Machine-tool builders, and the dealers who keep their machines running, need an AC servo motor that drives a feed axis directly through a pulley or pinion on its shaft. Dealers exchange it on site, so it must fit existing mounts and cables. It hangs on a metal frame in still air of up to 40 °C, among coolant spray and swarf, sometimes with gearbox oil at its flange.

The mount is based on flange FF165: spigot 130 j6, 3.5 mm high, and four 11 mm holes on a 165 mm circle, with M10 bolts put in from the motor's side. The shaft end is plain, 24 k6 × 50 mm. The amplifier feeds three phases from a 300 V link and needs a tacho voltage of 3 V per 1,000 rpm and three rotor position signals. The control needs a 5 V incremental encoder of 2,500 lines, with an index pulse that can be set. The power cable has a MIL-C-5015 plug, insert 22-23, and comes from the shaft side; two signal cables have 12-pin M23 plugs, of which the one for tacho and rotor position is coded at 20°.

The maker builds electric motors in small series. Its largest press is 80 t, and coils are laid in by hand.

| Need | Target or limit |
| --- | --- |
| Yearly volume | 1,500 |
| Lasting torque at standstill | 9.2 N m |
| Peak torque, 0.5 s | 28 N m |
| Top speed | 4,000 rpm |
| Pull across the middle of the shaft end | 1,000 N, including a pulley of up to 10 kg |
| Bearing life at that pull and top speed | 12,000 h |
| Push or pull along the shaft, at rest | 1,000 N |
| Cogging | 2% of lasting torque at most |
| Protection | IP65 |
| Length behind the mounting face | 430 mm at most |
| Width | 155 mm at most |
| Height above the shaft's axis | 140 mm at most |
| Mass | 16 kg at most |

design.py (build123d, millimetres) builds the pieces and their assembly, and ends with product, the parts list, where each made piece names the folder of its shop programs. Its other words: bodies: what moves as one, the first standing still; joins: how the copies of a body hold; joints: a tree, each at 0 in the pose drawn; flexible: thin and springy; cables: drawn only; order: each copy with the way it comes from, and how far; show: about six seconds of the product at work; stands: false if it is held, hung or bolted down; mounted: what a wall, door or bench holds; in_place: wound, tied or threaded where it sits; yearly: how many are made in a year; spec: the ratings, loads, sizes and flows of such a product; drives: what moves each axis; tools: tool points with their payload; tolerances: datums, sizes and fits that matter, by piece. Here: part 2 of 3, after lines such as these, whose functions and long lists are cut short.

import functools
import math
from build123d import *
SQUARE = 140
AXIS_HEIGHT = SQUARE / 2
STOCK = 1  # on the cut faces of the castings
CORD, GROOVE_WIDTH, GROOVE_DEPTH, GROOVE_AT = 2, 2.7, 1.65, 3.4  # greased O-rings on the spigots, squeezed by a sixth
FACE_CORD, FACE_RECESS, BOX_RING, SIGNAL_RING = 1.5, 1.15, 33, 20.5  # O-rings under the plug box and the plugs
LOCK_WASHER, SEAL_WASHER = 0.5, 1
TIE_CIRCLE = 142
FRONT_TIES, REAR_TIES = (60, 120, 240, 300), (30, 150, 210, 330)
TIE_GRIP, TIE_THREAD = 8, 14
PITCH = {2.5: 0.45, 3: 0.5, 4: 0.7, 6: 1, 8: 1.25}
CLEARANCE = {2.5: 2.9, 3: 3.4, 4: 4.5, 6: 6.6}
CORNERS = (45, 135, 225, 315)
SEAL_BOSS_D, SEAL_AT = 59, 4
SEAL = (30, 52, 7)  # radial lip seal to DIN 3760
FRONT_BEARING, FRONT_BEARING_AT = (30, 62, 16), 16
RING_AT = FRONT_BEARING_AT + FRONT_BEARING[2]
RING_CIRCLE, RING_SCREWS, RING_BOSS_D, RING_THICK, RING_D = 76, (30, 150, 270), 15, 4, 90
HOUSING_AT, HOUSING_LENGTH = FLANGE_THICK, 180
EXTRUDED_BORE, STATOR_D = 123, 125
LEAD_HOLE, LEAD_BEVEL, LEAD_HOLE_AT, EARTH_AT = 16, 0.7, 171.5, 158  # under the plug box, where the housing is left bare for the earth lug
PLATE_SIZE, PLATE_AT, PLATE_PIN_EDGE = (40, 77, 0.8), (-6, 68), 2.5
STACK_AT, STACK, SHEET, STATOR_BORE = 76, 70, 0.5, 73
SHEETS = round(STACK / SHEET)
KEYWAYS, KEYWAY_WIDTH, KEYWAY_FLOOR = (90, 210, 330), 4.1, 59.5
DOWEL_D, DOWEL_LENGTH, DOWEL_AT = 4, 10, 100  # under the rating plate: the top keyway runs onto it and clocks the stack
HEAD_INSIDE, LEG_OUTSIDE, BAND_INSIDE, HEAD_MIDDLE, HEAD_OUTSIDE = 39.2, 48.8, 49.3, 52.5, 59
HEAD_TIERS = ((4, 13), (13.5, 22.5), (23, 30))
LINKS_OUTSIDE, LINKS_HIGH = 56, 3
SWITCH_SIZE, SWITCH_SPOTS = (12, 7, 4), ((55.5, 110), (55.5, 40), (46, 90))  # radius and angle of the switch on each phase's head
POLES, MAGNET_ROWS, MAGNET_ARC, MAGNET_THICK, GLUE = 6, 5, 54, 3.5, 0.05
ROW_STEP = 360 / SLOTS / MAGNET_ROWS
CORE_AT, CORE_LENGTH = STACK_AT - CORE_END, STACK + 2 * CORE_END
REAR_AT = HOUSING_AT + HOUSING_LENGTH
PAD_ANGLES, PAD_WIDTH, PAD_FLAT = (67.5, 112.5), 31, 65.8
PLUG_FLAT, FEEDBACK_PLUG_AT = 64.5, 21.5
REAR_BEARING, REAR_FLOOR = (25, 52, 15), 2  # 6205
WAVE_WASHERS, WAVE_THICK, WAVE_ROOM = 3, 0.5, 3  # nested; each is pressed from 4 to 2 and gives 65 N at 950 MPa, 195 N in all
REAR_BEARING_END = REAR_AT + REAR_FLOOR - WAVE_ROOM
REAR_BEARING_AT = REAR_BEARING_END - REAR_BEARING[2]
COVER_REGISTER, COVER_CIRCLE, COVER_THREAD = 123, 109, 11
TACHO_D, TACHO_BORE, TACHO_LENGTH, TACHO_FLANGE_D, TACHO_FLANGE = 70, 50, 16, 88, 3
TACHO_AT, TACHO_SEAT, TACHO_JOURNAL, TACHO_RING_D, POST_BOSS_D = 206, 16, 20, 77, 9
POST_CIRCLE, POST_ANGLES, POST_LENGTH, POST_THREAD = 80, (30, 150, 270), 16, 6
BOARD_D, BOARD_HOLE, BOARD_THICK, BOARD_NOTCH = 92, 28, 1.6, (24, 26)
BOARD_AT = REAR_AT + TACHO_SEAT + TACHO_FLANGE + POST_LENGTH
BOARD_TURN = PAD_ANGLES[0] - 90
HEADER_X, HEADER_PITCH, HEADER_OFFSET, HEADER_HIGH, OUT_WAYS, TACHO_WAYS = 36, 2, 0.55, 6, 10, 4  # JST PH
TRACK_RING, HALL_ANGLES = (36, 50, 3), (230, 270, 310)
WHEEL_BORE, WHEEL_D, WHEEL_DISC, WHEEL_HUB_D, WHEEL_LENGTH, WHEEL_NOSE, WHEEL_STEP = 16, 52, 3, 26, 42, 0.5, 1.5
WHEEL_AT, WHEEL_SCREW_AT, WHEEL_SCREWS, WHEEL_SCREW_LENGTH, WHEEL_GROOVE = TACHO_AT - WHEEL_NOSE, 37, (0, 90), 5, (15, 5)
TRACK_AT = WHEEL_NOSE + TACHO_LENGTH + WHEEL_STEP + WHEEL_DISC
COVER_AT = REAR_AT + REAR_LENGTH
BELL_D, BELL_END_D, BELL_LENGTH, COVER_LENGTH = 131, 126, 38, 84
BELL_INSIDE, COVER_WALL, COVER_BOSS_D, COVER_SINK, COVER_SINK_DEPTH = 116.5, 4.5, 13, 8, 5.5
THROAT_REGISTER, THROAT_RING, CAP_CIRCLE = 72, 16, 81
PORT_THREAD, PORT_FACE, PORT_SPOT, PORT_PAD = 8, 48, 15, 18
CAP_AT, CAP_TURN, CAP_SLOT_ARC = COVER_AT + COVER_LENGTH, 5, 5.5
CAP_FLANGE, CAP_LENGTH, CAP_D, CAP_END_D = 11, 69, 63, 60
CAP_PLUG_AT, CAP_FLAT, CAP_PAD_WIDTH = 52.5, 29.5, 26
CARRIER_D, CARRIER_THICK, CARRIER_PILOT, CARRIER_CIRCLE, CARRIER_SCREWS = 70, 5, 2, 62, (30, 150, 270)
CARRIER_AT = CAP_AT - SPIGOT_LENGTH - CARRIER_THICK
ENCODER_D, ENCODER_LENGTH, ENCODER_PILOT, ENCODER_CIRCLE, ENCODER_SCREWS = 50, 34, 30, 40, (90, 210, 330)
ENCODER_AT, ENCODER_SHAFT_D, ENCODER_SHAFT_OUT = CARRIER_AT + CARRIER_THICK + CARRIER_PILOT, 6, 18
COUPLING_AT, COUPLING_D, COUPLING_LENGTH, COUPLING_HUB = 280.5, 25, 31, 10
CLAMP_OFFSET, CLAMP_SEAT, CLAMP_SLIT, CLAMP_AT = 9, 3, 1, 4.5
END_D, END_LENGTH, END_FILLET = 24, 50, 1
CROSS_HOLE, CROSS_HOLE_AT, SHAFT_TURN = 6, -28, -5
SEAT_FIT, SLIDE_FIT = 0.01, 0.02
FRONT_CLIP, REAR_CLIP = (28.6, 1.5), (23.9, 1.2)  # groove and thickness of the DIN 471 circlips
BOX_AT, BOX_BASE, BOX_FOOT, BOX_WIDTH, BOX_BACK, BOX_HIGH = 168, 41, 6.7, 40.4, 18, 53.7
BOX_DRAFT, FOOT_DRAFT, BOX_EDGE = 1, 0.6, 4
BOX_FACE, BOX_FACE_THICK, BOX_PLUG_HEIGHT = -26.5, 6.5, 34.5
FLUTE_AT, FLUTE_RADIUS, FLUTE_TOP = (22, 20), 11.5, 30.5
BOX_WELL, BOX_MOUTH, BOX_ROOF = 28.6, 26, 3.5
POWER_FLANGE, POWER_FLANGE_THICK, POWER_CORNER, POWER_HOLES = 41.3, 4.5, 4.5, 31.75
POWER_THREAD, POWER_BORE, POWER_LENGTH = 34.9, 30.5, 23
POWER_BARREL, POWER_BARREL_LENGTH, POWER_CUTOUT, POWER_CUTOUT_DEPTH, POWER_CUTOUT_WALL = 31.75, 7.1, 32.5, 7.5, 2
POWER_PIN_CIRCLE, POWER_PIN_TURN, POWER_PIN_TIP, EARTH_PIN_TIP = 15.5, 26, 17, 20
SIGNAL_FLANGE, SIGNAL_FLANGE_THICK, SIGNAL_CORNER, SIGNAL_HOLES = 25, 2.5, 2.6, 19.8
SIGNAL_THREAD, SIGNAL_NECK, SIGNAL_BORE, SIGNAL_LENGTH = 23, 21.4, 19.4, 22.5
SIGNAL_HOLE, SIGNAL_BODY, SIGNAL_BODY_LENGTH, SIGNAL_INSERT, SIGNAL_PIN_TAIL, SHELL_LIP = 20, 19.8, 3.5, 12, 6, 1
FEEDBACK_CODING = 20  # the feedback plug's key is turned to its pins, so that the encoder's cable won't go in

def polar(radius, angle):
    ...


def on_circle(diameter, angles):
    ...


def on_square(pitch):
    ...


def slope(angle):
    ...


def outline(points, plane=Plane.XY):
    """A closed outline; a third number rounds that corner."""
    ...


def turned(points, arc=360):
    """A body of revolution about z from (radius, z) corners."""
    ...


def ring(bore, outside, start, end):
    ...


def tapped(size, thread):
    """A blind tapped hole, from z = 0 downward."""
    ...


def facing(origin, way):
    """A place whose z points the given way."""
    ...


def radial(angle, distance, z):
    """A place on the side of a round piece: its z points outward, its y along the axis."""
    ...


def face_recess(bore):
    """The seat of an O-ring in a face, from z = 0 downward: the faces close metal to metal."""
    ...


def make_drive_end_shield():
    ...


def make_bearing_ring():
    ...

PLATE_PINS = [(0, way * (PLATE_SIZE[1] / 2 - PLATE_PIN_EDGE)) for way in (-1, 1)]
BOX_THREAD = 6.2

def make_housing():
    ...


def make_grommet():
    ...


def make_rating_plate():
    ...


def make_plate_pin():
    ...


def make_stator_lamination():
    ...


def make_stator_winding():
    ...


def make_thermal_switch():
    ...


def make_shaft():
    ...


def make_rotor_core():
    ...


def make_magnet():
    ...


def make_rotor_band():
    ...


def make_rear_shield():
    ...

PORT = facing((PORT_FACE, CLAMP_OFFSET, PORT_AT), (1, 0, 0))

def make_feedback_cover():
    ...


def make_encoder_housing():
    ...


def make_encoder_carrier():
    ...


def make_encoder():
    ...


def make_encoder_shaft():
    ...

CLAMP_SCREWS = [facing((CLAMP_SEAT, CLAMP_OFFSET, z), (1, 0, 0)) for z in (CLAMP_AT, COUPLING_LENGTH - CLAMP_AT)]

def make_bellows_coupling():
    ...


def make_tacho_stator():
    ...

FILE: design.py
def make_tacho_rotor():
    with BuildPart() as rotor:
        add(turned([(TACHO_JOURNAL / 2, 0), (TACHO_BORE / 2 - 0.6, 0), (TACHO_BORE / 2 - 0.6, TACHO_LENGTH), (TACHO_JOURNAL / 2 + 0.6, TACHO_LENGTH),
                    (TACHO_JOURNAL / 2, TACHO_LENGTH - 0.6)]))
    return rotor.part


def make_board_post():
    with BuildPart() as post:
        with BuildSketch():
            RegularPolygon(5.5 / 2, 6, major_radius=False)
        extrude(amount=POST_LENGTH)
        add(ring(0, 3, -8, 0))
        add(ring(0, 3, POST_LENGTH - 7, POST_LENGTH), mode=Mode.SUBTRACT)
    return post.part


@functools.cache
def board_outline():
    width, floor = BOARD_NOTCH
    with BuildSketch() as sketch:
        Circle(BOARD_D / 2)
        with Locations((0, floor + BOARD_D / 4)):
            RectangleRounded(width, BOARD_D / 2, 3, mode=Mode.SUBTRACT)
        Circle(BOARD_HOLE / 2, mode=Mode.SUBTRACT)
    return sketch.sketch


def header_pins(ways, x=0):
    return [(x - HEADER_OFFSET, (k - (ways - 1) / 2) * HEADER_PITCH) for k in range(ways)]


def make_hall_board():
    with BuildPart() as board:
        extrude(board_outline(), BOARD_THICK, dir=(0, 0, 1))
        with Locations(*on_circle(POST_CIRCLE, POST_ANGLES)):
            Hole(3.2 / 2)
        with Locations(*header_pins(OUT_WAYS, -HEADER_X), *header_pins(TACHO_WAYS, HEADER_X)):
            Hole(0.75 / 2)
    return board.part


def make_header(ways):
    length = (ways - 1) * HEADER_PITCH + 3.9
    with BuildPart() as header:
        Box(4.5, length, HEADER_HIGH, align=(Align.CENTER, Align.CENTER, Align.MIN))
        with Locations((0, 0, 1.5)):
            Box(3.5, length - 1, HEADER_HIGH, align=(Align.CENTER, Align.CENTER, Align.MIN), mode=Mode.SUBTRACT)
            Box(3, 2, HEADER_HIGH, align=(Align.MIN, Align.CENTER, Align.MIN), mode=Mode.SUBTRACT)
        with Locations(*header_pins(ways)):
            Box(0.5, 0.5, 3.4, align=(Align.CENTER, Align.CENTER, Align.MAX))
    return header.part


def make_lead_plug(ways):
    length = (ways - 1) * HEADER_PITCH + 3.9
    with BuildPart() as plug:
        with Locations((0, 0, 1.5)):
            Box(3.5, length - 1, HEADER_HIGH - 1.5, align=(Align.CENTER, Align.CENTER, Align.MIN))
            Box(2.25, 1.8, HEADER_HIGH - 1.5, align=(Align.MIN, Align.CENTER, Align.MIN))
        with Locations((0, 0, HEADER_HIGH)):
            Box(4.5, length, 2, align=(Align.CENTER, Align.CENTER, Align.MIN))
    return plug.part


WHEEL_SLEEVE, WHEEL_PILOT, WHEEL_SHOULDER = TACHO_JOURNAL / 2 - SLIDE_FIT, TRACK_RING[0] / 2 - GLUE, WHEEL_NOSE + TACHO_LENGTH
WHEEL_FRONT = [(WHEEL_SLEEVE - 0.3, 0), (WHEEL_SLEEVE, 0.5), (WHEEL_SLEEVE, WHEEL_SHOULDER, 0.4), (WHEEL_HUB_D / 2, WHEEL_SHOULDER), (WHEEL_HUB_D / 2, TRACK_AT - WHEEL_DISC, 0.4),
               (WHEEL_D / 2 - 0.3, TRACK_AT - WHEEL_DISC), (WHEEL_D / 2, TRACK_AT - WHEEL_DISC + 0.3)]
WHEEL_BACK = [(WHEEL_HUB_D / 2 - 0.5, WHEEL_LENGTH), (WHEEL_HUB_D / 2, WHEEL_LENGTH - 0.5), (WHEEL_HUB_D / 2, TRACK_AT + TRACK_RING[2], 0.4),
              (WHEEL_PILOT - 0.4, TRACK_AT + TRACK_RING[2]), (WHEEL_PILOT, TRACK_AT + TRACK_RING[2] - 0.4), (WHEEL_PILOT, TRACK_AT, 0.4),
              (WHEEL_D / 2 - 0.3, TRACK_AT), (WHEEL_D / 2, TRACK_AT - 0.3)]
WHEEL_INSIDE = [(WHEEL_BORE / 2 + 0.5, 0), (WHEEL_BORE / 2, 0.5), (WHEEL_BORE / 2, WHEEL_LENGTH)]


def make_magnet_wheel():
    with BuildPart() as wheel:
        add(turned(WHEEL_FRONT + WHEEL_BACK[::-1] + WHEEL_INSIDE[::-1]))
        with Locations(*[radial(angle, WHEEL_BORE / 4, WHEEL_SCREW_AT) for angle in WHEEL_SCREWS]):
            add(ring(0, 4, 0, WHEEL_HUB_D), mode=Mode.SUBTRACT)
    return wheel.part


def make_track_ring():
    bore, outside, thick = TRACK_RING
    with BuildPart() as track:
        add(turned([(bore / 2 + 0.5, 0), (outside / 2, 0), (outside / 2, thick), (bore / 2, thick), (bore / 2, 0.5)]))
    return track.part


# ---------------------------------------------------------------- plug box
BOX_SEAT = BOX_FOOT - POWER_HOLES / 2 * slope(FOOT_DRAFT)
BOX_FACE_HOLES = [(x, BOX_PLUG_HEIGHT + z) for x, z in on_square(POWER_HOLES)]
BOX_JOINTS = [facing((0, 0, 0), (0, 0, -1)), facing((0, BOX_FACE, BOX_PLUG_HEIGHT), (0, -1, 0))]


def across(profile, width, draft):
    """A side profile, drafted both ways from the parting plane x = 0."""
    with BuildPart() as half:
        extrude(outline(profile, Plane.YZ), width / 2, dir=(1, 0, 0), taper=draft)
        mirror(about=Plane.YZ)
    return half.part


def box_column():
    front, chin = BOX_FACE + BOX_FACE_THICK / 2, BOX_PLUG_HEIGHT - POWER_FLANGE / 2 + 2
    with BuildPart() as column:
        add(across([(0.3 - BOX_BASE / 2, 1), (BOX_BACK, 1), (BOX_BACK, BOX_HIGH), (front, BOX_HIGH), (front, chin), (0.3 - BOX_BASE / 2, chin)], BOX_WIDTH, BOX_DRAFT))
        sides = column.faces().filter_by(Plane.YZ).edges()
        fillet([e for e in sides if e.center().Z > BOX_HIGH - 1], BOX_EDGE)
        for way in (1, -1):
            with Locations((way * FLUTE_AT[0], FLUTE_AT[1])):
                Hole(FLUTE_RADIUS)
            add(front_flute(way), mode=Mode.SUBTRACT)
        fillet([e for e in column.edges() if e.center().Z > BOX_HIGH - 1 and e.center().Y > BOX_BACK - 0.5], 1.5)
    return column.part


def front_flute(way):
    """Room for a front screw, under the plug's shoulder."""
    with BuildPart() as flute:
        with Locations((way * FLUTE_AT[0], -FLUTE_AT[1])):
            add(ring(0, 2 * FLUTE_RADIUS, 0, BOX_HIGH))
        edge = BOX_WIDTH / 2
        extrude(outline([(0, 0), (way * (edge + 5), 0), (way * (edge + 5), FLUTE_TOP + 5), (0, FLUTE_TOP - edge)], Plane.XZ), BOX_BASE, both=True, mode=Mode.INTERSECT)
        with Locations(BOX_JOINTS[1]):  # the wall round the plug's barrel
            add(ring(0, POWER_CUTOUT + 2 * POWER_CUTOUT_WALL, BOX_FACE, BOX_FACE_THICK), mode=Mode.SUBTRACT)
    return flute.part


def box_foot():
    half = BOX_BASE / 2
    with BuildPart() as foot:
        add(across([(-half, -STOCK), (half, -STOCK), (half, BOX_FOOT), (-half, BOX_FOOT)], BOX_BASE, FOOT_DRAFT))
        fillet([e for e in foot.faces().filter_by(Plane.YZ).edges() if abs(e.center().Y) > half - 1], POWER_CORNER)
    return foot.part


def box_face():
    low, high = BOX_PLUG_HEIGHT - POWER_FLANGE / 2 - 0.2, BOX_PLUG_HEIGHT + POWER_FLANGE / 2 + 0.2
    front, back = BOX_FACE - STOCK, BOX_FACE + BOX_FACE_THICK + 0.3
    with BuildPart() as face:
        add(across([(front, low), (back, low), (back, high), (front, high)], POWER_FLANGE, BOX_DRAFT))
        fillet([e for e in face.faces().filter_by(Plane.YZ).edges() if abs(e.center().Z - BOX_PLUG_HEIGHT) > 15], POWER_CORNER)
    return face.part


def box_well():
    return turned([(0, -STOCK - 1), (BOX_WELL / 2, -STOCK - 1), (BOX_WELL / 2 - 1.6, BOX_HIGH - BOX_ROOF, 2.5), (0, BOX_HIGH - BOX_ROOF)])


def box_mouth():
    depth = STOCK + 1 - BOX_FACE
    return facing((0, 0, BOX_PLUG_HEIGHT), (0, -1, 0)) * turned([(0, 0), (BOX_MOUTH / 2 - 0.9, 0), (BOX_MOUTH / 2, depth), (0, depth)])


@functools.cache
def plug_box_solid():
    with BuildPart() as solid:
        add([box_column(), box_foot(), box_face()])
    return solid.part


def make_plug_box():
    with BuildPart() as box:
        add(plug_box_solid())
        add([box_well(), box_mouth()], mode=Mode.SUBTRACT)
        split(bisect_by=Plane.XY)
        split(bisect_by=Plane((0, BOX_FACE, 0), z_dir=(0, 1, 0)))
        with Locations(*BOX_JOINTS):
            add(face_recess(BOX_RING), mode=Mode.SUBTRACT)
        with Locations(BOX_JOINTS[1]):
            add(ring(0, POWER_CUTOUT, -POWER_CUTOUT_DEPTH, 0), mode=Mode.SUBTRACT)
        with Locations(*on_square(POWER_HOLES)):
            add(ring(0, CLEARANCE[3], 0, BOX_FOOT), mode=Mode.SUBTRACT)
        with Locations(*[facing((x, BOX_FACE, z), (0, -1, 0)) for x, z in BOX_FACE_HOLES]):
            add(tapped(3, BOX_THREAD), mode=Mode.SUBTRACT)
    return box.part


# ---------------------------------------------------------------- plugs
# Contacts A to G round the circle and H in the middle; the earth contact is longer, and makes first
POWER_PINS = dict(zip("ABCDEFGH", [*on_circle(POWER_PIN_CIRCLE, [POWER_PIN_TURN + k * 360 / 7 for k in range(7)]), (0, 0)]))
EARTH_PIN = "B"
SIGNAL_PINS = on_circle(12, range(10, 360, 40)) + on_circle(4.6, (90, 210, 330))
POWER_PIN, SIGNAL_PIN = (2.4, 3.6), (1, 1.8)


def square_flange(side, corner, bore, pitch, hole):
    with BuildSketch() as sketch:
        RectangleRounded(side, side, corner)
        Circle(bore / 2, mode=Mode.SUBTRACT)
        with Locations(*on_square(pitch)):
            Circle(hole / 2, mode=Mode.SUBTRACT)
    return sketch.sketch


def make_power_flange():
    with BuildPart() as flange:
        extrude(square_flange(POWER_FLANGE, POWER_CORNER, POWER_THREAD - 1.5, POWER_HOLES, CLEARANCE[3]), POWER_FLANGE_THICK)
        chamfer(flange.faces().sort_by(Axis.Z)[-1].outer_wire().edges(), 0.4)
        add(turned([(POWER_THREAD / 2 - 0.75, POWER_FLANGE_THICK), (POWER_THREAD / 2 + 1.7, POWER_FLANGE_THICK), (POWER_THREAD / 2 + 1.3, POWER_FLANGE_THICK + 1.5),
                    (POWER_THREAD / 2 - 0.75, POWER_FLANGE_THICK + 1.5)]))
        add(ring(0, POWER_THREAD + 0.5, 0, SHELL_LIP), mode=Mode.SUBTRACT)
    return flange.part


def make_power_shell():
    neck, collar = POWER_THREAD / 2 - 0.75, POWER_FLANGE_THICK + 1.5
    barrel, back = POWER_BARREL / 2, -POWER_BARREL_LENGTH
    with BuildPart() as shell:
        add(turned([(POWER_BORE / 2, 0), (barrel - 1.5, 0), (barrel - 1.5, back), (barrel - 0.5, back), (barrel, back + 0.5), (barrel, 0),
                    (neck + 1, 0), (neck + 1, SHELL_LIP), (neck, SHELL_LIP), (neck, collar), (POWER_THREAD / 2, collar),
                    (POWER_THREAD / 2, POWER_LENGTH - 2.5), (neck, POWER_LENGTH - 1.5), (neck, POWER_LENGTH, 0.5), (POWER_BORE / 2, POWER_LENGTH)]))
        with Locations((0, -POWER_BORE / 2, collar)):  # key
            Box(1.6, 2.6, POWER_LENGTH - collar - 1.5, align=(Align.CENTER, Align.CENTER, Align.MIN))
    return shell.part


def insert(bore, front, tail, back, pins, size):
    """Each crimp barrel lies in a cavity of its own, behind z = 0."""
    with BuildPart() as block:
        add(turned([(0, -back), (tail / 2, -back), (tail / 2, 0), (bore / 2, 0), (bore / 2, front), (0, front)]))
        with Locations(*pins):
            Hole(size[0] / 2)
            add(ring(0, size[1], -back, 0), mode=Mode.SUBTRACT)
    return block.part


def contact(size, tip, front, tail):
    """A pin that is caught in its insert between a collar and its crimp barrel."""
    pin, barrel = size[0] / 2, size[1] / 2
    with BuildPart() as body:
        add(turned([(0, -tail), (barrel, -tail), (barrel, 0), (pin, 0), (pin, front), (pin + 0.3, front), (pin + 0.3, front + 0.6), (pin, front + 0.6),
                    (pin, tip, 0.9 * pin), (0, tip)]))
    return body.part


def make_power_insert():
    return insert(POWER_BORE, POWER_FLANGE_THICK + 1.5, POWER_BARREL - 3, POWER_BARREL_LENGTH, POWER_PINS.values(), POWER_PIN)


def make_power_pin(tip):
    return contact(POWER_PIN, tip, POWER_FLANGE_THICK + 1.5, POWER_BARREL_LENGTH)


def make_signal_flange():
    with BuildPart() as flange:
        extrude(square_flange(SIGNAL_FLANGE, SIGNAL_CORNER, SIGNAL_NECK - 1, SIGNAL_HOLES, CLEARANCE[2.5]), SIGNAL_FLANGE_THICK)
        add(turned([(SIGNAL_NECK / 2 - 0.5, SIGNAL_FLANGE_THICK), (SIGNAL_NECK / 2 + 0.7, SIGNAL_FLANGE_THICK), (SIGNAL_NECK / 2, SIGNAL_FLANGE_THICK + 1.5),
                    (SIGNAL_NECK / 2, 10.5), (SIGNAL_NECK / 2 - 0.5, 10.5)]))
        add(ring(0, SIGNAL_THREAD, 0, SHELL_LIP), mode=Mode.SUBTRACT)
    return flange.part


def make_signal_shell(coding):
    neck = SIGNAL_NECK / 2
    with BuildPart() as shell:
        add(turned([(SIGNAL_BORE / 2 - 1, 0), (SIGNAL_BORE / 2 - 1.5, 0), (SIGNAL_BORE / 2 - 1.5, -SIGNAL_BODY_LENGTH),
                    (SIGNAL_BODY / 2 - 0.4, -SIGNAL_BODY_LENGTH), (SIGNAL_BODY / 2, 0.4 - SIGNAL_BODY_LENGTH), (SIGNAL_BODY / 2, 0),
                    (SIGNAL_THREAD / 2, 0), (SIGNAL_THREAD / 2, SHELL_LIP), (neck - 0.5, SHELL_LIP), (neck - 0.5, 10.5), (neck, 10.5), (neck, 14),
                    (SIGNAL_THREAD / 2, 14.5), (SIGNAL_THREAD / 2, SIGNAL_LENGTH - 0.6), (neck + 0.2, SIGNAL_LENGTH), (SIGNAL_BORE / 2, SIGNAL_LENGTH),
                    (SIGNAL_BORE / 2, SIGNAL_INSERT + 0.8), (SIGNAL_BORE / 2 - 1.7, SIGNAL_INSERT + 0.8), (SIGNAL_BORE / 2 - 1.7, SIGNAL_INSERT), (SIGNAL_BORE / 2 - 1, SIGNAL_INSERT)]))
        with Locations(Rot(0, 0, coding) * Pos(0, SIGNAL_BORE / 2, SIGNAL_INSERT)):  # key
            Box(1.4, 1.6, 9, align=(Align.CENTER, Align.CENTER, Align.MIN))
    return shell.part


def make_signal_insert():
    return insert(SIGNAL_BORE - 2, SIGNAL_INSERT, SIGNAL_BORE - 3, SIGNAL_BODY_LENGTH, SIGNAL_PINS, SIGNAL_PIN)


def make_signal_pin():
    return contact(SIGNAL_PIN, SIGNAL_LENGTH - 1.5, SIGNAL_INSERT, SIGNAL_PIN_TAIL)


LUG_THICK, LUG_BARREL = 0.8, (6.5, 2, 8)


def make_earth_lug():
    with BuildPart() as lug:
        with BuildSketch():
            Circle(3.8)
            with Locations(LUG_BARREL[:2]):
                Circle(2.1)
            make_hull()
            Circle(4.3 / 2, mode=Mode.SUBTRACT)
        extrude(amount=LUG_THICK)
        with Locations(LUG_BARREL[:2]):
            add(ring(0, 4, 0, LUG_BARREL[2]))
    return lug.part


# ---------------------------------------------------------------- standard parts
def make_cap_screw(size, length):
    head, key = {2.5: (4.5, 2), 3: (5.5, 2.5), 4: (7, 3), 6: (10, 5)}[size]
    with BuildPart() as screw:
        add(turned([(0, -length), (0.38 * size, -length), (size / 2, 0.12 * size - length), (size / 2, 0), (head / 2, 0), (head / 2, 0.9 * size),
                    (head / 2 - 0.1 * size, size), (0, size)]))
        with BuildSketch(Plane.XY.offset(size)):
            RegularPolygon(key / 2, 6, major_radius=False)
        extrude(amount=-0.55 * size, mode=Mode.SUBTRACT)
    return screw.part


def make_button_screw(size, length):
    head, high, key = {8: (14, 4.4, 5)}[size]
    with BuildPart() as screw:
        add(turned([(0, -length), (0.425 * size, -length), (size / 2, 0.6 - length), (size / 2, 0), (head / 2, 0), (head / 2, high / 2, 1.5), (0.2 * head + 1, high, 3), (0, high)]))
        with BuildSketch(Plane.XY.offset(high)):
            RegularPolygon(key / 2, 6, major_radius=False)
        extrude(amount=-0.6 * high, mode=Mode.SUBTRACT)
    return screw.part


def make_dowel():
    r = DOWEL_D / 2
    with BuildPart() as dowel:
        add(turned([(0, 0), (r - 0.4, 0), (r, 0.4), (r, DOWEL_LENGTH - 0.4), (r - 0.4, DOWEL_LENGTH), (0, DOWEL_LENGTH)]))
    return dowel.part


def make_set_screw(length):
    with BuildPart() as screw:
        add(turned([(0, -length), (1.55, -length), (2, 0.48 - length), (2, 0), (0, 0)]))
        with BuildSketch():
            RegularPolygon(1, 6, major_radius=False)
        extrude(amount=-0.39 * length, mode=Mode.SUBTRACT)
    return screw.part


def race_diameter(size):
    return size[0] + 0.32 * (size[1] - size[0])


def ball_path(size, play):
    with BuildPart() as balls:
        with Locations((0, 0, size[2] / 2)):
            Torus((size[0] + size[1]) / 4, 0.14 * (size[1] - size[0]) + play)
    return balls.part


def make_inner_ring(size):
    bore, width, race = size[0] / 2, size[2], race_diameter(size) / 2
    with BuildPart() as inner:
        add(turned([(bore + 0.3, 0), (race, 0), (race, width), (bore + 0.3, width), (bore, width - 0.3), (bore, 0.3)]))
        add(ball_path(size, 0.03), mode=Mode.SUBTRACT)
    return inner.part


def make_outer_ring(size):
    outside, width, race = size[1] / 2, size[2], race_diameter(size) / 2 + 0.05
    shield = outside - 4
    with BuildPart() as outer:
        add(turned([(race, 0.4), (shield, 0.4), (shield, 0), (outside - 0.5, 0), (outside, 0.5), (outside, width - 0.5), (outside - 0.5, width), (shield, width),
                    (shield, width - 0.4), (race, width - 0.4)]))
        add(ball_path(size, 0))
    return outer.part


def make_circlip(clip):
    root, thick = clip
    with BuildPart() as circlip:
        with BuildSketch():
            with Locations((0, -0.8)):
                Circle(root / 2 + 2.4)
            with Locations(*on_circle(root + 4, (78, 102))):
                Circle(2.2)
                Circle(1, mode=Mode.SUBTRACT)
            Circle(root / 2, mode=Mode.SUBTRACT)
            Rectangle(2.4, root, align=(Align.CENTER, Align.MIN), mode=Mode.SUBTRACT)
        extrude(amount=thick)
    return circlip.part


def make_wave_spring():
    """Three waves, 4 high when free; drawn as fitted, the nest 0.1 into the bearing and the shield that it presses apart"""
    waves, rise = 3, (WAVE_ROOM + 0.2 - WAVE_WASHERS * WAVE_THICK) / 2
    edges = [Edge.make_spline([Vector(*polar(r, a), rise - 0.1 + rise * math.cos(math.radians(waves * a))) for a in range(0, 360, 10)], periodic=True) for r in (22, 25.4)]
    with BuildPart() as spring:
        add(Solid.extrude(Face.make_surface_from_curves(*edges), (0, 0, WAVE_THICK)))
    return spring.part


def make_o_ring(register):
    with BuildPart() as o_ring:
        Torus(register / 2 - GROOVE_DEPTH + CORD / 2, CORD / 2)
    return o_ring.part


def make_face_ring(bore):
    with BuildPart() as o_ring:
        Torus((bore + FACE_CORD) / 2, FACE_CORD / 2)
    return o_ring.part


def make_washer(bore, outside, thick):
    with BuildPart() as washer:
        add(ring(bore, outside, 0, thick))
    return washer.part


GARTER, SEAL_PADS = (17.9, 2.4, 0.8), 12

def make_shaft_seal():
    lip, outside, width = SEAL[0] / 2, SEAL[1] / 2, SEAL[2]
    with BuildPart() as seal:
        add(turned([(outside - 2.2, 0, 0.3), (outside, 0), (outside, width - 0.8), (outside - 0.6, width), (lip + 0.8, width), (lip + 0.8, 4.4), (lip - 0.2, 2.2),
                    (lip + 1.1, 0.6), (lip + 3.4, 0.6), (lip + 3.4, 1.4), (lip + 2.3, 1.6), (lip + 2.3, 3.2), (lip + 3, 3.6), (lip + 3.2, width - 2, 0.8), (outside - 2, width - 2, 0.8)]))
        with Locations((0, 0, GARTER[1])):
            Torus(GARTER[0], GARTER[2], mode=Mode.SUBTRACT)
        with BuildSketch(Plane.XY.offset(width - 2)):  # notches in the rubber, where the mould holds the steel case
            with PolarLocations(outside - 4.8, SEAL_PADS, 180 / SEAL_PADS):
                Rectangle(3.4, 2.4)
        extrude(amount=0.4, mode=Mode.SUBTRACT)
    return seal.part


def make_garter_spring():
    with BuildPart() as spring:
        with Locations((0, 0, GARTER[1])):
            Torus(GARTER[0], GARTER[2])
    return spring.part


# ---------------------------------------------------------------- places
def on_axis(y, turn=0):
    """A place on the shaft's axis, whose z points to the rear."""
    return Location(Plane((0, y, AXIS_HEIGHT), x_dir=(-1, 0, 0), z_dir=(0, 1, 0))) * Rot(0, 0, turn)


def on_shaft(y, turn=0):
    return on_axis(y, SHAFT_TURN + turn)


def spread(place, points, z=0):
    return [place * Pos(x, y, z) for x, y in points]


FLIP = Rot(180, 0, 0)
TOP = AXIS_HEIGHT + SQUARE / 2
BOX_PLACE = Pos(0, BOX_AT, TOP)
POWER_PLACE = BOX_PLACE * Pos(0, BOX_FACE, BOX_PLUG_HEIGHT) * Rot(90, 0, 0)
SIGNAL_PLACES = [on_axis(CAP_AT, CAP_TURN) * radial(90, CAP_FLAT, CAP_PLUG_AT), on_axis(REAR_AT) * radial(PAD_ANGLES[0], PLUG_FLAT, FEEDBACK_PLUG_AT)]
BOARD_PLACE = on_axis(BOARD_AT, BOARD_TURN)
OUT_HEADER_PLACE, TACHO_HEADER_PLACE = BOARD_PLACE * Pos(-HEADER_X, 0, BOARD_THICK), BOARD_PLACE * Pos(HEADER_X, 0, BOARD_THICK)
SWITCH_PLACES = [on_axis(STACK_AT + STACK + high, angle - 90) * Pos(0, radius, 0) for (_, high), (radius, angle) in zip(HEAD_TIERS, SWITCH_SPOTS)]
PORT_PLACE = on_axis(COVER_AT) * PORT
EARTH_PLACE = Pos(0, EARTH_AT, TOP)
COVER_SCREW_PLACES = spread(on_axis(COVER_AT), on_circle(COVER_CIRCLE, CORNERS), BELL_LENGTH - COVER_SINK_DEPTH)
CAP_SCREW_PLACES = spread(on_axis(CAP_AT), on_circle(CAP_CIRCLE, CORNERS), CAP_FLANGE)
FACE_RING_SUNK = Pos(0, 0, -FACE_RECESS / 2)

if __name__ == "__main__":
    lamination, magnet, plate_pin, post = make_stator_lamination(), make_magnet(), make_plate_pin(), make_board_post()
    m6x20, m6x16, m4x50, m4x20, m3x12, m3x10, m3x6, m2_5x8 = (make_cap_screw(*s) for s in ((6, 20), (6, 16), (4, 50), (4, 20), (3, 12), (3, 10), (3, 6), (2.5, 8)))
    power_pin, signal_pin, box_ring, signal_ring = make_power_pin(POWER_PIN_TIP), make_signal_pin(), make_face_ring(BOX_RING), make_face_ring(SIGNAL_RING)
    wheel_screw, lock_washer, seal_washer = make_set_screw(WHEEL_SCREW_LENGTH), make_washer(4.3, 7, LOCK_WASHER), make_washer(4.1, 7, SEAL_WASHER)
    signal_flange, signal_insert, shield_o_ring = make_signal_flange(), make_signal_insert(), make_o_ring(STATOR_D)
    switch, wave_spring = make_thermal_switch(), make_wave_spring()
    assembly = Compound(children=[
        on_axis(HOUSING_AT) * make_housing(),  # Housing-1
        *[on_axis(STACK_AT + k * SHEET) * lamination for k in range(SHEETS)],  # Stator lamination
        on_axis(DOWEL_AT) * radial(KEYWAYS[0], KEYWAY_FLOOR + 0.3, 0) * make_dowel(),  # Stator dowel-1
        on_axis(STACK_AT) * make_stator_winding(),  # Stator winding-1
        *[place * switch for place in SWITCH_PLACES],  # Thermal switch
        on_axis(0) * make_drive_end_shield(),  # Drive-end shield-1
        on_axis(FRONT_BEARING_AT) * make_outer_ring(FRONT_BEARING),  # Front bearing outer ring-1
        on_axis(FRONT_BEARING_AT) * make_inner_ring(FRONT_BEARING),  # Front bearing inner ring-1
        on_axis(RING_AT) * make_bearing_ring(),  # Bearing ring-1
        *[place * m6x16 for place in spread(on_axis(RING_AT), on_circle(RING_CIRCLE, RING_SCREWS), RING_THICK)],  # Ring screw, thread lock
        on_shaft(0) * make_shaft(),  # Shaft-1
        on_shaft(CORE_AT) * make_rotor_core(),  # Rotor core-1
        *[on_shaft(STACK_AT + row * STACK / MAGNET_ROWS, pole * 360 / POLES + row * ROW_STEP) * magnet for row in range(MAGNET_ROWS) for pole in range(POLES)],  # Rotor magnet
        on_shaft(STACK_AT) * make_rotor_band(),  # Rotor band-1
        on_shaft(FRONT_BEARING_AT - FRONT_CLIP[1]) * make_circlip(FRONT_CLIP),  # Front circlip-1
        on_axis(SEAL_AT) * make_shaft_seal(),  # Shaft seal-1
        on_axis(SEAL_AT) * make_garter_spring(),  # Seal garter-1
        on_axis(REAR_BEARING_AT) * make_outer_ring(REAR_BEARING),  # Rear bearing outer ring-1
        on_axis(REAR_BEARING_AT) * make_inner_ring(REAR_BEARING),  # Rear bearing inner ring-1
        on_shaft(REAR_BEARING_END) * make_circlip(REAR_CLIP),  # Rear circlip-1
        *[on_axis(REAR_BEARING_END + k * WAVE_THICK) * wave_spring for k in range(WAVE_WASHERS)],  # Wave spring
        on_axis(REAR_AT) * make_rear_shield(),  # Rear shield-1
        *[on_axis(y) * shield_o_ring for y in (HOUSING_AT + GROOVE_AT, REAR_AT - GROOVE_AT)],  # Shield O-ring
        *[place * FLIP * m6x20 for place in spread(on_axis(HOUSING_AT), on_circle(TIE_CIRCLE, FRONT_TIES), -TIE_GRIP)],  # Front screw, thread lock
        *[place * m6x20 for place in spread(on_axis(REAR_AT), on_circle(TIE_CIRCLE, REAR_TIES), TIE_GRIP)],  # Rear screw, thread lock
        on_shaft(TACHO_AT) * make_tacho_rotor(),  # Tacho rotor-1
        on_axis(TACHO_AT, BOARD_TURN) * make_tacho_stator(),  # Tacho stator-1
        *[place * post for place in spread(BOARD_PLACE, on_circle(POST_CIRCLE, POST_ANGLES), -POST_LENGTH)],  # Board post
        BOARD_PLACE * make_hall_board(),  # Hall board-1
        *[place * m3x6 for place in spread(BOARD_PLACE, on_circle(POST_CIRCLE, POST_ANGLES), BOARD_THICK)],  # Board screw, thread lock
        OUT_HEADER_PLACE * make_header(OUT_WAYS),  # Feedback header-1
        OUT_HEADER_PLACE * make_lead_plug(OUT_WAYS),  # Feedback lead plug-1
        TACHO_HEADER_PLACE * make_header(TACHO_WAYS),  # Tacho header-1
        TACHO_HEADER_PLACE * make_lead_plug(TACHO_WAYS),  # Tacho lead plug-1
        on_shaft(WHEEL_AT) * make_magnet_wheel(),  # Magnet wheel-1
        on_shaft(WHEEL_AT + TRACK_AT) * make_track_ring(),  # Commutation magnet ring-1
        *[on_shaft(WHEEL_AT) * radial(angle, WHEEL_GROOVE[0] / 2 + WHEEL_SCREW_LENGTH, WHEEL_SCREW_AT) * wheel_screw for angle in WHEEL_SCREWS],  # Wheel set screw, thread lock
        on_axis(COUPLING_AT) * make_bellows_coupling(),  # Bellows coupling-1
        *[on_axis(COUPLING_AT) * place * m3x10 for place in CLAMP_SCREWS],  # Coupling screw, thread lock
        on_axis(COVER_AT) * make_feedback_cover(),  # Feedback cover-1
        on_axis(COVER_AT - GROOVE_AT) * make_o_ring(COVER_REGISTER),  # Cover O-ring-1
        *[place * seal_washer for place in COVER_SCREW_PLACES],  # Sealing washer
        *[place * Pos(0, 0, SEAL_WASHER) * m4x50 for place in COVER_SCREW_PLACES],  # Cover screw, thread lock
        PORT_PLACE * make_washer(8.1, 14, SEAL_WASHER),  # Port washer-1
        PORT_PLACE * Pos(0, 0, SEAL_WASHER) * make_button_screw(PORT_THREAD, 10),  # Port screw, thread lock-1
        on_axis(CARRIER_AT, CAP_TURN) * make_encoder_carrier(),  # Encoder carrier-1
        on_axis(ENCODER_AT, CAP_TURN) * make_encoder(),  # Encoder-1
        on_shaft(ENCODER_AT) * make_encoder_shaft(),  # Encoder shaft-1
        *[place * FLIP * m3x12 for place in spread(on_axis(CARRIER_AT, CAP_TURN), on_circle(ENCODER_CIRCLE, ENCODER_SCREWS))],  # Encoder screw, thread lock
        *[place * FLIP * m3x10 for place in spread(on_axis(CARRIER_AT, CAP_TURN), on_circle(CARRIER_CIRCLE, CARRIER_SCREWS))],  # Carrier screw, thread lock
        on_axis(CAP_AT, CAP_TURN) * make_encoder_housing(),  # Encoder housing-1
        on_axis(CAP_AT - GROOVE_AT) * make_o_ring(THROAT_REGISTER),  # Encoder O-ring-1
        *[place * lock_washer for place in (*CAP_SCREW_PLACES, EARTH_PLACE * Pos(0, 0, LUG_THICK))],  # Lock washer
        *[place * Pos(0, 0, LOCK_WASHER) * m4x20 for place in CAP_SCREW_PLACES],  # Encoder housing screw
        *[place * FACE_RING_SUNK * signal_ring for place in SIGNAL_PLACES],  # Signal plug O-ring
        SIGNAL_PLACES[0] * signal_flange,  # Signal plug flange-1
        SIGNAL_PLACES[0] * make_signal_shell(0),  # Signal plug shell-1
        SIGNAL_PLACES[0] * signal_insert,  # Signal plug insert-1
        *[place * signal_pin for place in spread(SIGNAL_PLACES[0], SIGNAL_PINS)],  # Signal plug pin
        SIGNAL_PLACES[1] * signal_flange,  # Feedback plug flange-1
        SIGNAL_PLACES[1] * make_signal_shell(FEEDBACK_CODING),  # Feedback plug shell-1
        SIGNAL_PLACES[1] * signal_insert,  # Feedback plug insert-1
        *[place * signal_pin for place in spread(SIGNAL_PLACES[1], SIGNAL_PINS)],  # Feedback plug pin
        *[place * m2_5x8 for plug in SIGNAL_PLACES for place in spread(plug, on_square(SIGNAL_HOLES), SIGNAL_FLANGE_THICK)],  # Signal plug screw, thread lock
        Pos(0, LEAD_HOLE_AT, TOP) * make_grommet(),  # Grommet-1
        EARTH_PLACE * make_earth_lug(),  # Earth lug-1
        EARTH_PLACE * Pos(0, 0, LUG_THICK + LOCK_WASHER) * make_cap_screw(4, 8),  # Earth screw-1
        *[BOX_PLACE * joint * FACE_RING_SUNK * box_ring for joint in BOX_JOINTS],  # Box O-ring
        BOX_PLACE * make_plug_box(),  # Plug box-1
        *[place * m3x12 for place in spread(BOX_PLACE, on_square(POWER_HOLES), BOX_SEAT)],  # Box screw, thread lock
        POWER_PLACE * make_power_flange(),  # Power plug flange-1
        POWER_PLACE * make_power_shell(),  # Power plug shell-1
        POWER_PLACE * make_power_insert(),  # Power plug insert-1
        *[POWER_PLACE * Pos(*spot) * power_pin for letter, spot in POWER_PINS.items() if letter != EARTH_PIN],  # Power plug pin
        POWER_PLACE * Pos(*POWER_PINS[EARTH_PIN]) * make_power_pin(EARTH_PIN_TIP),  # Power plug earth pin-1
        *[place * m3x10 for place in spread(POWER_PLACE, on_square(POWER_HOLES), POWER_FLANGE_THICK)],  # Power plug screw, thread lock
        Pos(*PLATE_AT, TOP) * make_rating_plate(),  # Rating plate-1
        *[place * plate_pin for place in spread(Pos(*PLATE_AT, TOP), PLATE_PINS, PLATE_SIZE[2])],  # Plate pin
    ])


# ---------------------------------------------------------------- product
def copies(name, count):
    return [f"{name}-{k + 1}" for k in range(count)]


def route(place, point, way):
    """A point of a cable on the frame, and the way that it runs there."""
    at = (place * Pos(*point)).position
    return ["frame", [round(v, 2) for v in at], [round(v, 3) for v in (place * Pos(*Vector(point) + Vector(way).normalized())).position - at]]


def cable(d, colour, *through):
    return {"d": d, "finish": f"{colour} plastic", "through": list(through)}


def female(size, start, end):
    return {"male": False, "d": size, "pitch": PITCH[size], "from": list(start), "to": list(end)}


WORLD, UP, DOWN, REAR, FRONT = Location(), (0, 0, 1), (0, 0, -1), (0, 1, 0), (0, -1, 0)


def from_pin(letter):
    return route(POWER_PLACE, (*POWER_PINS[letter], -POWER_BARREL_LENGTH), DOWN)


def down_the_well(letter, x, y, bend):
    """From a power contact rearward, round a bend of that radius, and down through the grommet at (x, y) from its middle."""
    y += LEAD_HOLE_AT
    return [from_pin(letter), route(WORLD, (x, y, TOP + BOX_PLUG_HEIGHT + POWER_PINS[letter][1] - bend), DOWN), route(WORLD, (x, y, TOP + 2), DOWN)]


def phase_lead(letter, x, y, radius, colour):
    """It ends on the rear winding head, at that radius."""
    return cable(3, colour, *down_the_well(letter, x, y, 17), route(WORLD, (x, LEAD_HOLE_AT + y, AXIS_HEIGHT + math.sqrt(radius**2 - x**2)), DOWN))


def at_switch(k, side, way):
    """One of a thermal switch's two ends; way is 1 for a lead that leaves it."""
    return route(SWITCH_PLACES[k], (side * SWITCH_SIZE[0] / 2, 0, SWITCH_SIZE[2] / 2), (side * way, 0, 0))


def by_head(radius, angle, high, way):
    """A point beside the rear winding head; way is (outward, round the axis, rearward)."""
    return route(on_axis(STACK_AT + STACK + high, angle), (radius, 0, 0), way)


LAMINATIONS, MAGNETS = copies("Stator lamination", SHEETS), copies("Rotor magnet", POLES * MAGNET_ROWS)
POWER_PLUG = ["Power plug flange-1", "Power plug shell-1", "Power plug insert-1", "Power plug earth pin-1", *copies("Power plug pin", len(POWER_PINS) - 1)]
SIGNAL_PLUGS = [[f"{plug} {part}-1" for part in ("flange", "shell", "insert")] + copies(f"{plug} pin", len(SIGNAL_PINS)) for plug in ("Signal plug", "Feedback plug")]
SWITCHES, WAVE_SPRINGS = copies("Thermal switch", len(SWITCH_PLACES)), copies("Wave spring", WAVE_WASHERS)
SIGNAL_SCREWS = [copies("Signal plug screw, thread lock", 8)[k:k + 4] for k in (0, 4)]
SIGNAL_WAYS = [route(place, (0, 0, 0), UP)[2] for place in SIGNAL_PLACES]
WHEEL_WAYS = [route(on_shaft(0, angle), (0, 0, 0), (1, 0, 0))[2] for angle in WHEEL_SCREWS]
SWITCH_WAYS, PORT_WAY = [route(place, (0, 0, 0), (0, 1, 0))[2] for place in SWITCH_PLACES], route(PORT_PLACE, (0, 0, 0), UP)[2]
POWER_UNIT = "power receptacle MS3102 22-23, 8 crimp pins of size 12, 500 V 23 A, IP65"
SIGNAL_UNIT = "signal receptacle M23, 12 pins, IP65"
FEEDBACK_UNIT = "signal receptacle M23, 12 pins, 20 degree coding, IP65"
FRONT_BEARING_UNIT = "ball bearing 6206-2Z C3, 30 x 62 x 16"
ENCODER_UNIT = "incremental encoder 50 mm, 2500 lines, 5 V RS-422, shaft 6, pilot 30 g6, 100 C"
TACHO_UNIT = "frameless brushless tachogenerator 70 x 16, 6 poles, 3 V per 1000 rpm"
SEAL_UNIT = "shaft seal DIN 3760 A 30x52x7 FKM"
BLACK = "#232426 paint"


def put(names, way=None, travel=None):
    step = {"put": [names] if isinstance(names, str) else list(names)}
    return {**step, "from": list(way), "travel": travel} if way else step


def fit(diameter, z, size, position=0.04, ra=1.6):
    """A toleranced diameter about a piece's axis."""
    return {"at": [diameter / 2, 0, z], "size": size, "position": position, "ra": ra}


def level(diameter, z, place):
    """A face square to a piece's axis, held to plus or minus so much."""
    return {"at": [diameter / 2, 0, z], "place": place}


def drawing(face, register, *fits):
    """face: (diameter, z) of a point on the face on which the piece seats."""
    return {"general": "ISO 2768-mK", "datums": [[face[0] / 2, 0, face[1]], register["at"]], "features": [register, *fits]}


def screw(name):
    return {"bought": name, "finish": "blackened steel"}


product = {
    "name": "AC servo motor MAC 093A with tacho feedback and incremental encoder",
    "yearly": 1500,
    "pieces": {
        "Housing": {"folder": "housing", "material": "aluminium 6063-T6", "finish": BLACK},
        "Drive-end shield": {"folder": "drive_end_shield", "material": "aluminium A356", "finish": "aluminium"},
        "Rear shield": {"folder": "rear_shield", "material": "aluminium A356", "finish": BLACK},
        "Feedback cover": {"folder": "feedback_cover", "material": "aluminium A356", "finish": BLACK},
        "Encoder housing": {"folder": "encoder_housing", "material": "aluminium A356", "finish": BLACK},
        "Plug box": {"folder": "plug_box", "material": "aluminium A356", "finish": BLACK},
        # Non-oriented electrical sheet to EN 10106; the sheets are insulated from each other and bonded with varnish
        "Stator lamination": {"folder": "stator_lamination", "material": "electrical steel M400-50A", "finish": "steel"},
        "Shaft": {"folder": "shaft", "material": "steel C45", "finish": "steel"},
        "Rotor core": {"folder": "rotor_core", "material": "steel C45", "finish": "steel"},
        "Bearing ring": {"folder": "bearing_ring", "material": "structural steel S355", "finish": "zinc steel"},
        "Magnet wheel": {"folder": "magnet_wheel", "material": "free-cutting steel 11SMnPb30", "finish": "blackened steel"},
        "Encoder carrier": {"folder": "encoder_carrier", "material": "aluminium 6061-T6", "finish": "aluminium"},
        "Hall board": {"folder": "hall_board", "material": "FR4", "finish": "green plastic"},
        "Rating plate": {"folder": "rating_plate", "material": "aluminium 5052-H32", "finish": "aluminium"},
        "Stator winding": {"bought": "enamelled copper wire 2 x 1.25 class H, wound as a three-phase motor stator winding, 22 A, with slot liners and taped heads", "material": "copper", "finish": "copper", "grams": 1300},
        "Thermal switch": {"bought": "bimetal thermal cut-out 140 C, normally closed, 24 V 1 A", "finish": "white plastic", "grams": 2},
        "Rotor magnet": {"bought": "SmCo arc magnet R35.5 x 3.5 x 14, 54 degrees", "finish": "nickel", "grams": 13},
        "Rotor band": {"bought": "glass-fibre banding tape, epoxy, class H", "finish": "#c9b36a plastic", "grams": 10},
        "Front bearing outer ring": {"bought": FRONT_BEARING_UNIT, "material": "bearing steel 100Cr6", "finish": "steel", "grams": 140},
        "Front bearing inner ring": {"bought": FRONT_BEARING_UNIT, "material": "bearing steel 100Cr6", "finish": "steel", "grams": 60},
        # Shielded and greased, 6205-2Z C3
        "Rear bearing outer ring": {"bought": "BEARING 6205"},
        "Rear bearing inner ring": {"bought": "BEARING 6205"},
        "Front circlip": {"bought": "circlip DIN 471 30x1.5", "material": "spring steel", "finish": "blackened steel", "grams": 3, "flexible": True},
        "Rear circlip": {"bought": "circlip DIN 471 25x1.2", "material": "spring steel", "finish": "blackened steel", "grams": 2, "flexible": True},
        "Wave spring": {"bought": "bearing preload wave spring washer 51 x 44 x 0.5, 4 high, 65 N at 2", "material": "spring steel", "finish": "blackened steel", "grams": 2, "flexible": True},
        "Shaft seal": {"bought": SEAL_UNIT, "material": "rubber FKM", "finish": "#4e2c20 rubber", "grams": 14},
        "Seal garter": {"bought": SEAL_UNIT, "finish": "steel", "grams": 1},
        "Shield O-ring": {"bought": "ORING 121x2", "material": "rubber FKM"},
        "Cover O-ring": {"bought": "ORING 119x2", "material": "rubber NBR"},
        "Encoder O-ring": {"bought": "ORING 68x2", "material": "rubber NBR"},
        "Box O-ring": {"bought": "ORING 33x1.5", "material": "rubber FKM"},
        "Signal plug O-ring": {"bought": "ORING 20.5x1.5", "material": "rubber NBR"},
        "Sealing washer": {"bought": "bonded seal washer M4, 4.1 x 7 x 1, steel with an NBR lip", "material": "mild steel S235", "finish": "zinc steel", "grams": 0.2},
        "Port washer": {"bought": "bonded seal washer M8, 8.1 x 14 x 1, steel with an NBR lip", "material": "mild steel S235", "finish": "zinc steel", "grams": 0.7},
        "Stator dowel": {"bought": "ISO2338 4x10"},
        "Lock washer": {"bought": "serrated lock washer M4, 4.3 x 7 x 0.5", "material": "spring steel", "finish": "blackened steel", "grams": 0.1},
        "Grommet": {"bought": "cable grommet for a hole of 16, bore 12.5, wall 8", "material": "silicone", "finish": "black rubber", "grams": 1},
        "Tacho stator": {"bought": TACHO_UNIT, "finish": "steel", "grams": 210},
        "Tacho rotor": {"bought": TACHO_UNIT, "finish": "dark grey paint", "grams": 150},
        "Board post": {"bought": "hexagon spacer M3 x 16, male and female", "material": "brass C360", "finish": "brass", "grams": 3,
                       "threads": [{**female(3, (0, 0, 0), (0, 0, -8)), "male": True}, female(3, (0, 0, POST_LENGTH), (0, 0, POST_LENGTH - 7))]},
        "Feedback header": {"bought": "JST PH connector, 10 ways, keyed", "finish": "white plastic", "grams": 1},
        "Feedback lead plug": {"bought": "JST PH connector, 10 ways, keyed", "finish": "white plastic", "grams": 1},
        "Tacho header": {"bought": "JST PH connector, 4 ways, keyed", "finish": "white plastic", "grams": 0.4},
        "Tacho lead plug": {"bought": "JST PH connector, 4 ways, keyed", "finish": "white plastic", "grams": 0.4},
        "Commutation magnet ring": {"bought": "ferrite ring magnet 50 x 36 x 3, 6 poles on the face", "finish": "dark grey paint", "grams": 14},
        "Bellows coupling": {"bought": "stainless bellows coupling 25 x 31, clamp hubs, bores 10 and 6, 1.5 N m, 0.5 axial, 0.2 lateral, 120 C", "finish": "aluminium", "grams": 28,
                             "threads": [female(3, (-CLAMP_SLIT / 2, CLAMP_OFFSET, z), (-CLAMP_OFFSET, CLAMP_OFFSET, z)) for z in (CLAMP_AT, COUPLING_LENGTH - CLAMP_AT)]},
        "Encoder": {"bought": ENCODER_UNIT, "finish": "aluminium", "grams": 130,
                    "threads": [female(3, (x, y, 0), (x, y, 7)) for x, y in on_circle(ENCODER_CIRCLE, ENCODER_SCREWS)]},
        "Encoder shaft": {"bought": ENCODER_UNIT, "finish": "stainless steel", "grams": 10},
        "Power plug flange": {"bought": POWER_UNIT, "finish": BLACK, "grams": 28},
        "Power plug shell": {"bought": POWER_UNIT, "finish": "nickel", "grams": 35},
        "Power plug insert": {"bought": POWER_UNIT, "finish": "black plastic", "grams": 9},
        "Power plug pin": {"bought": POWER_UNIT, "finish": "gold", "grams": 1.2},
        "Power plug earth pin": {"bought": POWER_UNIT, "finish": "gold", "grams": 1.3},
        "Signal plug flange": {"bought": SIGNAL_UNIT, "finish": BLACK, "grams": 8},
        "Signal plug shell": {"bought": SIGNAL_UNIT, "finish": "nickel", "grams": 18},
        "Signal plug insert": {"bought": SIGNAL_UNIT, "finish": "black plastic", "grams": 4},
        "Signal plug pin": {"bought": SIGNAL_UNIT, "finish": "gold", "grams": 0.3},
        "Feedback plug flange": {"bought": FEEDBACK_UNIT, "finish": BLACK, "grams": 8},
        "Feedback plug shell": {"bought": FEEDBACK_UNIT, "finish": "nickel", "grams": 18},
        "Feedback plug insert": {"bought": FEEDBACK_UNIT, "finish": "black plastic", "grams": 4},
        "Feedback plug pin": {"bought": FEEDBACK_UNIT, "finish": "gold", "grams": 0.3},
        "Earth lug": {"bought": "ring terminal M4, 2.5 mm2, upright", "material": "brass C260", "finish": "tin", "grams": 1},
        "Plate pin": {"bought": "round head grooved pin ISO 8746 2x4", "material": "brass C260", "finish": "brass", "grams": 0.2},
        # The thread lock also seals the threads that run through to the inside: those of the signal plug screws
        "Front screw, thread lock": screw("ISO4762 M6x20"),
        "Rear screw, thread lock": screw("ISO4762 M6x20"),
        "Ring screw, thread lock": screw("ISO4762 M6x16"),
        "Cover screw, thread lock": screw("ISO4762 M4x50"),
        "Encoder housing screw": screw("ISO4762 M4x20"),
        "Earth screw": {"bought": "ISO4762 M4x8"},
        "Box screw, thread lock": screw("ISO4762 M3x12"),
        "Encoder screw, thread lock": screw("ISO4762 M3x12"),
        "Carrier screw, thread lock": screw("ISO4762 M3x10"),
        "Power plug screw, thread lock": screw("ISO4762 M3x10"),
        "Board screw, thread lock": screw("ISO4762 M3x6"),
        "Signal plug screw, thread lock": screw("ISO4762 M2.5x8"),
        "Port screw, thread lock": screw("ISO7380 M8x10"),
        "Wheel set screw, thread lock": screw("ISO4026 M4x5"),
        "Coupling screw, thread lock": screw("ISO4762 M3x10"),
    },
    "bodies": {
        "frame": ["Housing-1"],
        "rotor": ["Shaft-1", "Rotor core-1", *MAGNETS, "Rotor band-1", "Front bearing inner ring-1", "Rear bearing inner ring-1", "Front circlip-1", "Rear circlip-1",
                  "Tacho rotor-1", "Magnet wheel-1", "Commutation magnet ring-1", *copies("Wheel set screw, thread lock", 2), "Bellows coupling-1",
                  *copies("Coupling screw, thread lock", 2), "Encoder shaft-1"],
    },
    "joins": [
        *[[a, b, "glue"] for a, b in zip(LAMINATIONS, LAMINATIONS[1:])],
        # The stack goes into the heated housing, and the heated core onto the shaft: shrink fits
        *[[a, "Housing-1", "press"] for a in LAMINATIONS], ["Rotor core-1", "Shaft-1", "press"],
        ["Stator winding-1", LAMINATIONS[0], "glue"],  # the resin bonds it to every sheet
        ["Stator dowel-1", "Housing-1", "press"],  # m6 in H7, with sealant
        *[[switch, "Stator winding-1", "glue"] for switch in SWITCHES],  # laced under the head's tape and impregnated with it
        ["Bellows coupling-1", "Shaft-1", "clamp"], ["Bellows coupling-1", "Encoder shaft-1", "clamp"],
        *[[m, other, "glue"] for m in MAGNETS for other in ("Rotor core-1", "Rotor band-1")],
        ["Front bearing inner ring-1", "Shaft-1", "press"], ["Rear bearing inner ring-1", "Shaft-1", "press"],
        ["Shaft seal-1", "Drive-end shield-1", "press"],  # its rubber case is 0.3 over the size drawn
        ["Tacho rotor-1", "Magnet wheel-1", "glue"], ["Commutation magnet ring-1", "Magnet wheel-1", "glue"],  # in a jig, pole to pole
        ["Feedback header-1", "Hall board-1", "solder"], ["Tacho header-1", "Hall board-1", "solder"],
        *[[pin, "Housing-1", "press"] for pin in copies("Plate pin", 2)],  # their ridges give the grip and aren't drawn
    ],
    "joints": [{"name": "shaft", "type": "hinge", "on": "frame", "moves": "rotor", "at": [0, FRONT_BEARING_AT, AXIS_HEIGHT], "axis": [0, 1, 0]}],
    "drives": [{"joint": "shaft", "by": ["Stator winding-1", "Rotor core-1"], "rated": 9.2, "peak": 28, "speed": 4000 * 6, "brake": False}],
    "tools": [{"on": "Shaft-1", "at": [0, -END_LENGTH / 2, AXIS_HEIGHT], "payload_kg": 10}],  # an overhung pulley, an estimate
    # Supply, all from the amplifier in its cabinet, which also holds the fuses, the contactor and the stop circuit:
    #   U, V, W: 300 V link, 0.43 N m per A, 21.5 A lasting, 65 A peak, which the amplifier ends after 0.5 s; power plug pins C, D, E; three leads of 2.5 mm2 to the winding
    #   earth: power plug pin B; a lead of 2.5 mm2 to the lug on the housing
    #   thermal switches, one on each phase, in series: 24 V, 10 mA; power plug pins A and G, 9 mm from the nearest phase; leads of 0.5 mm2; F and H are free
    #   Hall board: 15 V, under 60 mA; three rotor position lines and the tacho's three phases and star; ten cores from J1 to the feedback plug
    #   tacho: four cores to J2 of the Hall board
    #   encoder: 5 V, 120 mA; A, B, index and their inverses; eight cores to the encoder plug
    "cables": [
        phase_lead("C", -1, 3, LINKS_OUTSIDE, "brown"), phase_lead("D", -3.6, -0.5, HEAD_MIDDLE, "black"), phase_lead("E", 0, -1.2, HEAD_MIDDLE, "grey"),
        cable(3, "#9fbf2a", from_pin(EARTH_PIN), route(EARTH_PLACE, (1.7, LUG_BARREL[1], BOX_PLUG_HEIGHT - 6), DOWN), route(EARTH_PLACE, LUG_BARREL, DOWN)),
        cable(1.5, "white", *down_the_well("G", 3, -3.5, 14), route(WORLD, (3, LEAD_HOLE_AT - 3.5, TOP - 8), DOWN), by_head(56, 97, 16.5, (0, 1, -0.5)), at_switch(0, 1, -1)),
        cable(1.5, "white", at_switch(0, -1, 1), by_head(60.3, 125, 20, (0, 0, 1)), by_head(58, 120, 31.5, (-0.5, -1, 0.5)), by_head(48, 105, 32.5, (-0.5, -1, 0)), at_switch(2, -1, -1)),
        cable(1.5, "white", at_switch(2, 1, 1), by_head(52, 66, 32, (0.6, -1, 0)), by_head(58.5, 56, 28, (0, -1, -1)), at_switch(1, -1, -1)),
        cable(1.5, "white", at_switch(1, 1, 1), by_head(58.5, 26, 28.5, (0, 0, 1)), by_head(58, 40, 33, (0, 1, 0)), by_head(56, 80, 33, (0, 1, 0)), by_head(59, 92, 29.5, (1, 0.3, -0.3)),
              *[[*point[:2], list(UP)] for point in down_the_well("A", 3, 3.5, 14)[:0:-1]], [*from_pin("A")[:2], list(FRONT)]),
        cable(3.5, "grey", route(SIGNAL_PLACES[1], (*SIGNAL_PINS[9], -SIGNAL_PIN_TAIL), DOWN), route(BOARD_PLACE, (0, 41, 6), UP),
              route(BOARD_PLACE, (-18, 33, 26), (-1, -0.6, 0)), route(OUT_HEADER_PLACE, (0, 0, HEADER_HIGH + 2), DOWN)),
        cable(2.5, "black", route(on_axis(TACHO_AT, BOARD_TURN), (7, 29.5, TACHO_LENGTH), UP), route(BOARD_PLACE, (7, 31.5, 10), UP),
              route(BOARD_PLACE, (24, 24, 26), (1, -1, 0)), route(TACHO_HEADER_PLACE, (0, 0, HEADER_HIGH + 2), DOWN)),
        cable(4, "grey", route(on_axis(ENCODER_AT, CAP_TURN), (0, 0, ENCODER_LENGTH), UP), route(SIGNAL_PLACES[0], (*SIGNAL_PINS[10], -SIGNAL_PIN_TAIL), UP)),
    ],
    "order": [
        put("Housing-1"),
        {"group": "stator", "steps": [put(LAMINATIONS[0]), *[put(name, REAR, 5) for name in LAMINATIONS[1:]], {"put": ["Stator winding-1"], "in_place": "wound"},
                                      *[put(name, way, 12) for name, way in zip(SWITCHES[:2], SWITCH_WAYS)], put(SWITCHES[2], REAR, 10)]},
        put("Stator dowel-1", UP, 15), put("@stator", REAR, 165),
        # The rotor is balanced after banding, by drilling the core's ends; these holes are left out
        {"group": "rotor", "steps": [put("Shaft-1"), put("Rotor core-1", REAR, 230), *[put(MAGNETS[row * POLES:][:POLES], REAR, 230) for row in range(MAGNET_ROWS)],
                                     {"put": ["Rotor band-1"], "in_place": "wound"}, put(["Rear bearing inner ring-1", "Rear bearing outer ring-1"], REAR, 115),
                                     put("Rear circlip-1", REAR, 100)]},
        {"group": "drive end", "steps": [put("Drive-end shield-1"), put("Shield O-ring-1", REAR, 15), put(["Front bearing outer ring-1", "Front bearing inner ring-1"], REAR, 20),
                                         put("Bearing ring-1", REAR, 10), put(copies("Ring screw, thread lock", 3), REAR, 25), put("@rotor", REAR, 100),
                                         put("Front circlip-1", FRONT, 70), put(["Shaft seal-1", "Seal garter-1"], FRONT, 70)]},
        put("@drive end", FRONT, 280),
        put(copies("Front screw, thread lock", 4), FRONT, 40),
        {"group": "rear end", "steps": [put("Rear shield-1"), put("Shield O-ring-2", FRONT, 20), *[put(name, FRONT, 25) for name in WAVE_SPRINGS[::-1]]]},
        put("@rear end", REAR, 120),
        put(copies("Rear screw, thread lock", 4), REAR, 60),
        put("Tacho stator-1", REAR, 95), put(copies("Board post", 3), REAR, 40),
        {"group": "wheel", "steps": [put("Magnet wheel-1"), put("Tacho rotor-1", FRONT, 25), put("Commutation magnet ring-1", REAR, 30)]},
        put("@wheel", REAR, 95), *[put(name, way, 20) for name, way in zip(copies("Wheel set screw, thread lock", 2), WHEEL_WAYS)],
        {"group": "board", "steps": [put("Hall board-1"), put(["Feedback header-1", "Tacho header-1"], REAR, 10)]},
        put("@board", REAR, 70), put(copies("Board screw, thread lock", 3), REAR, 20),
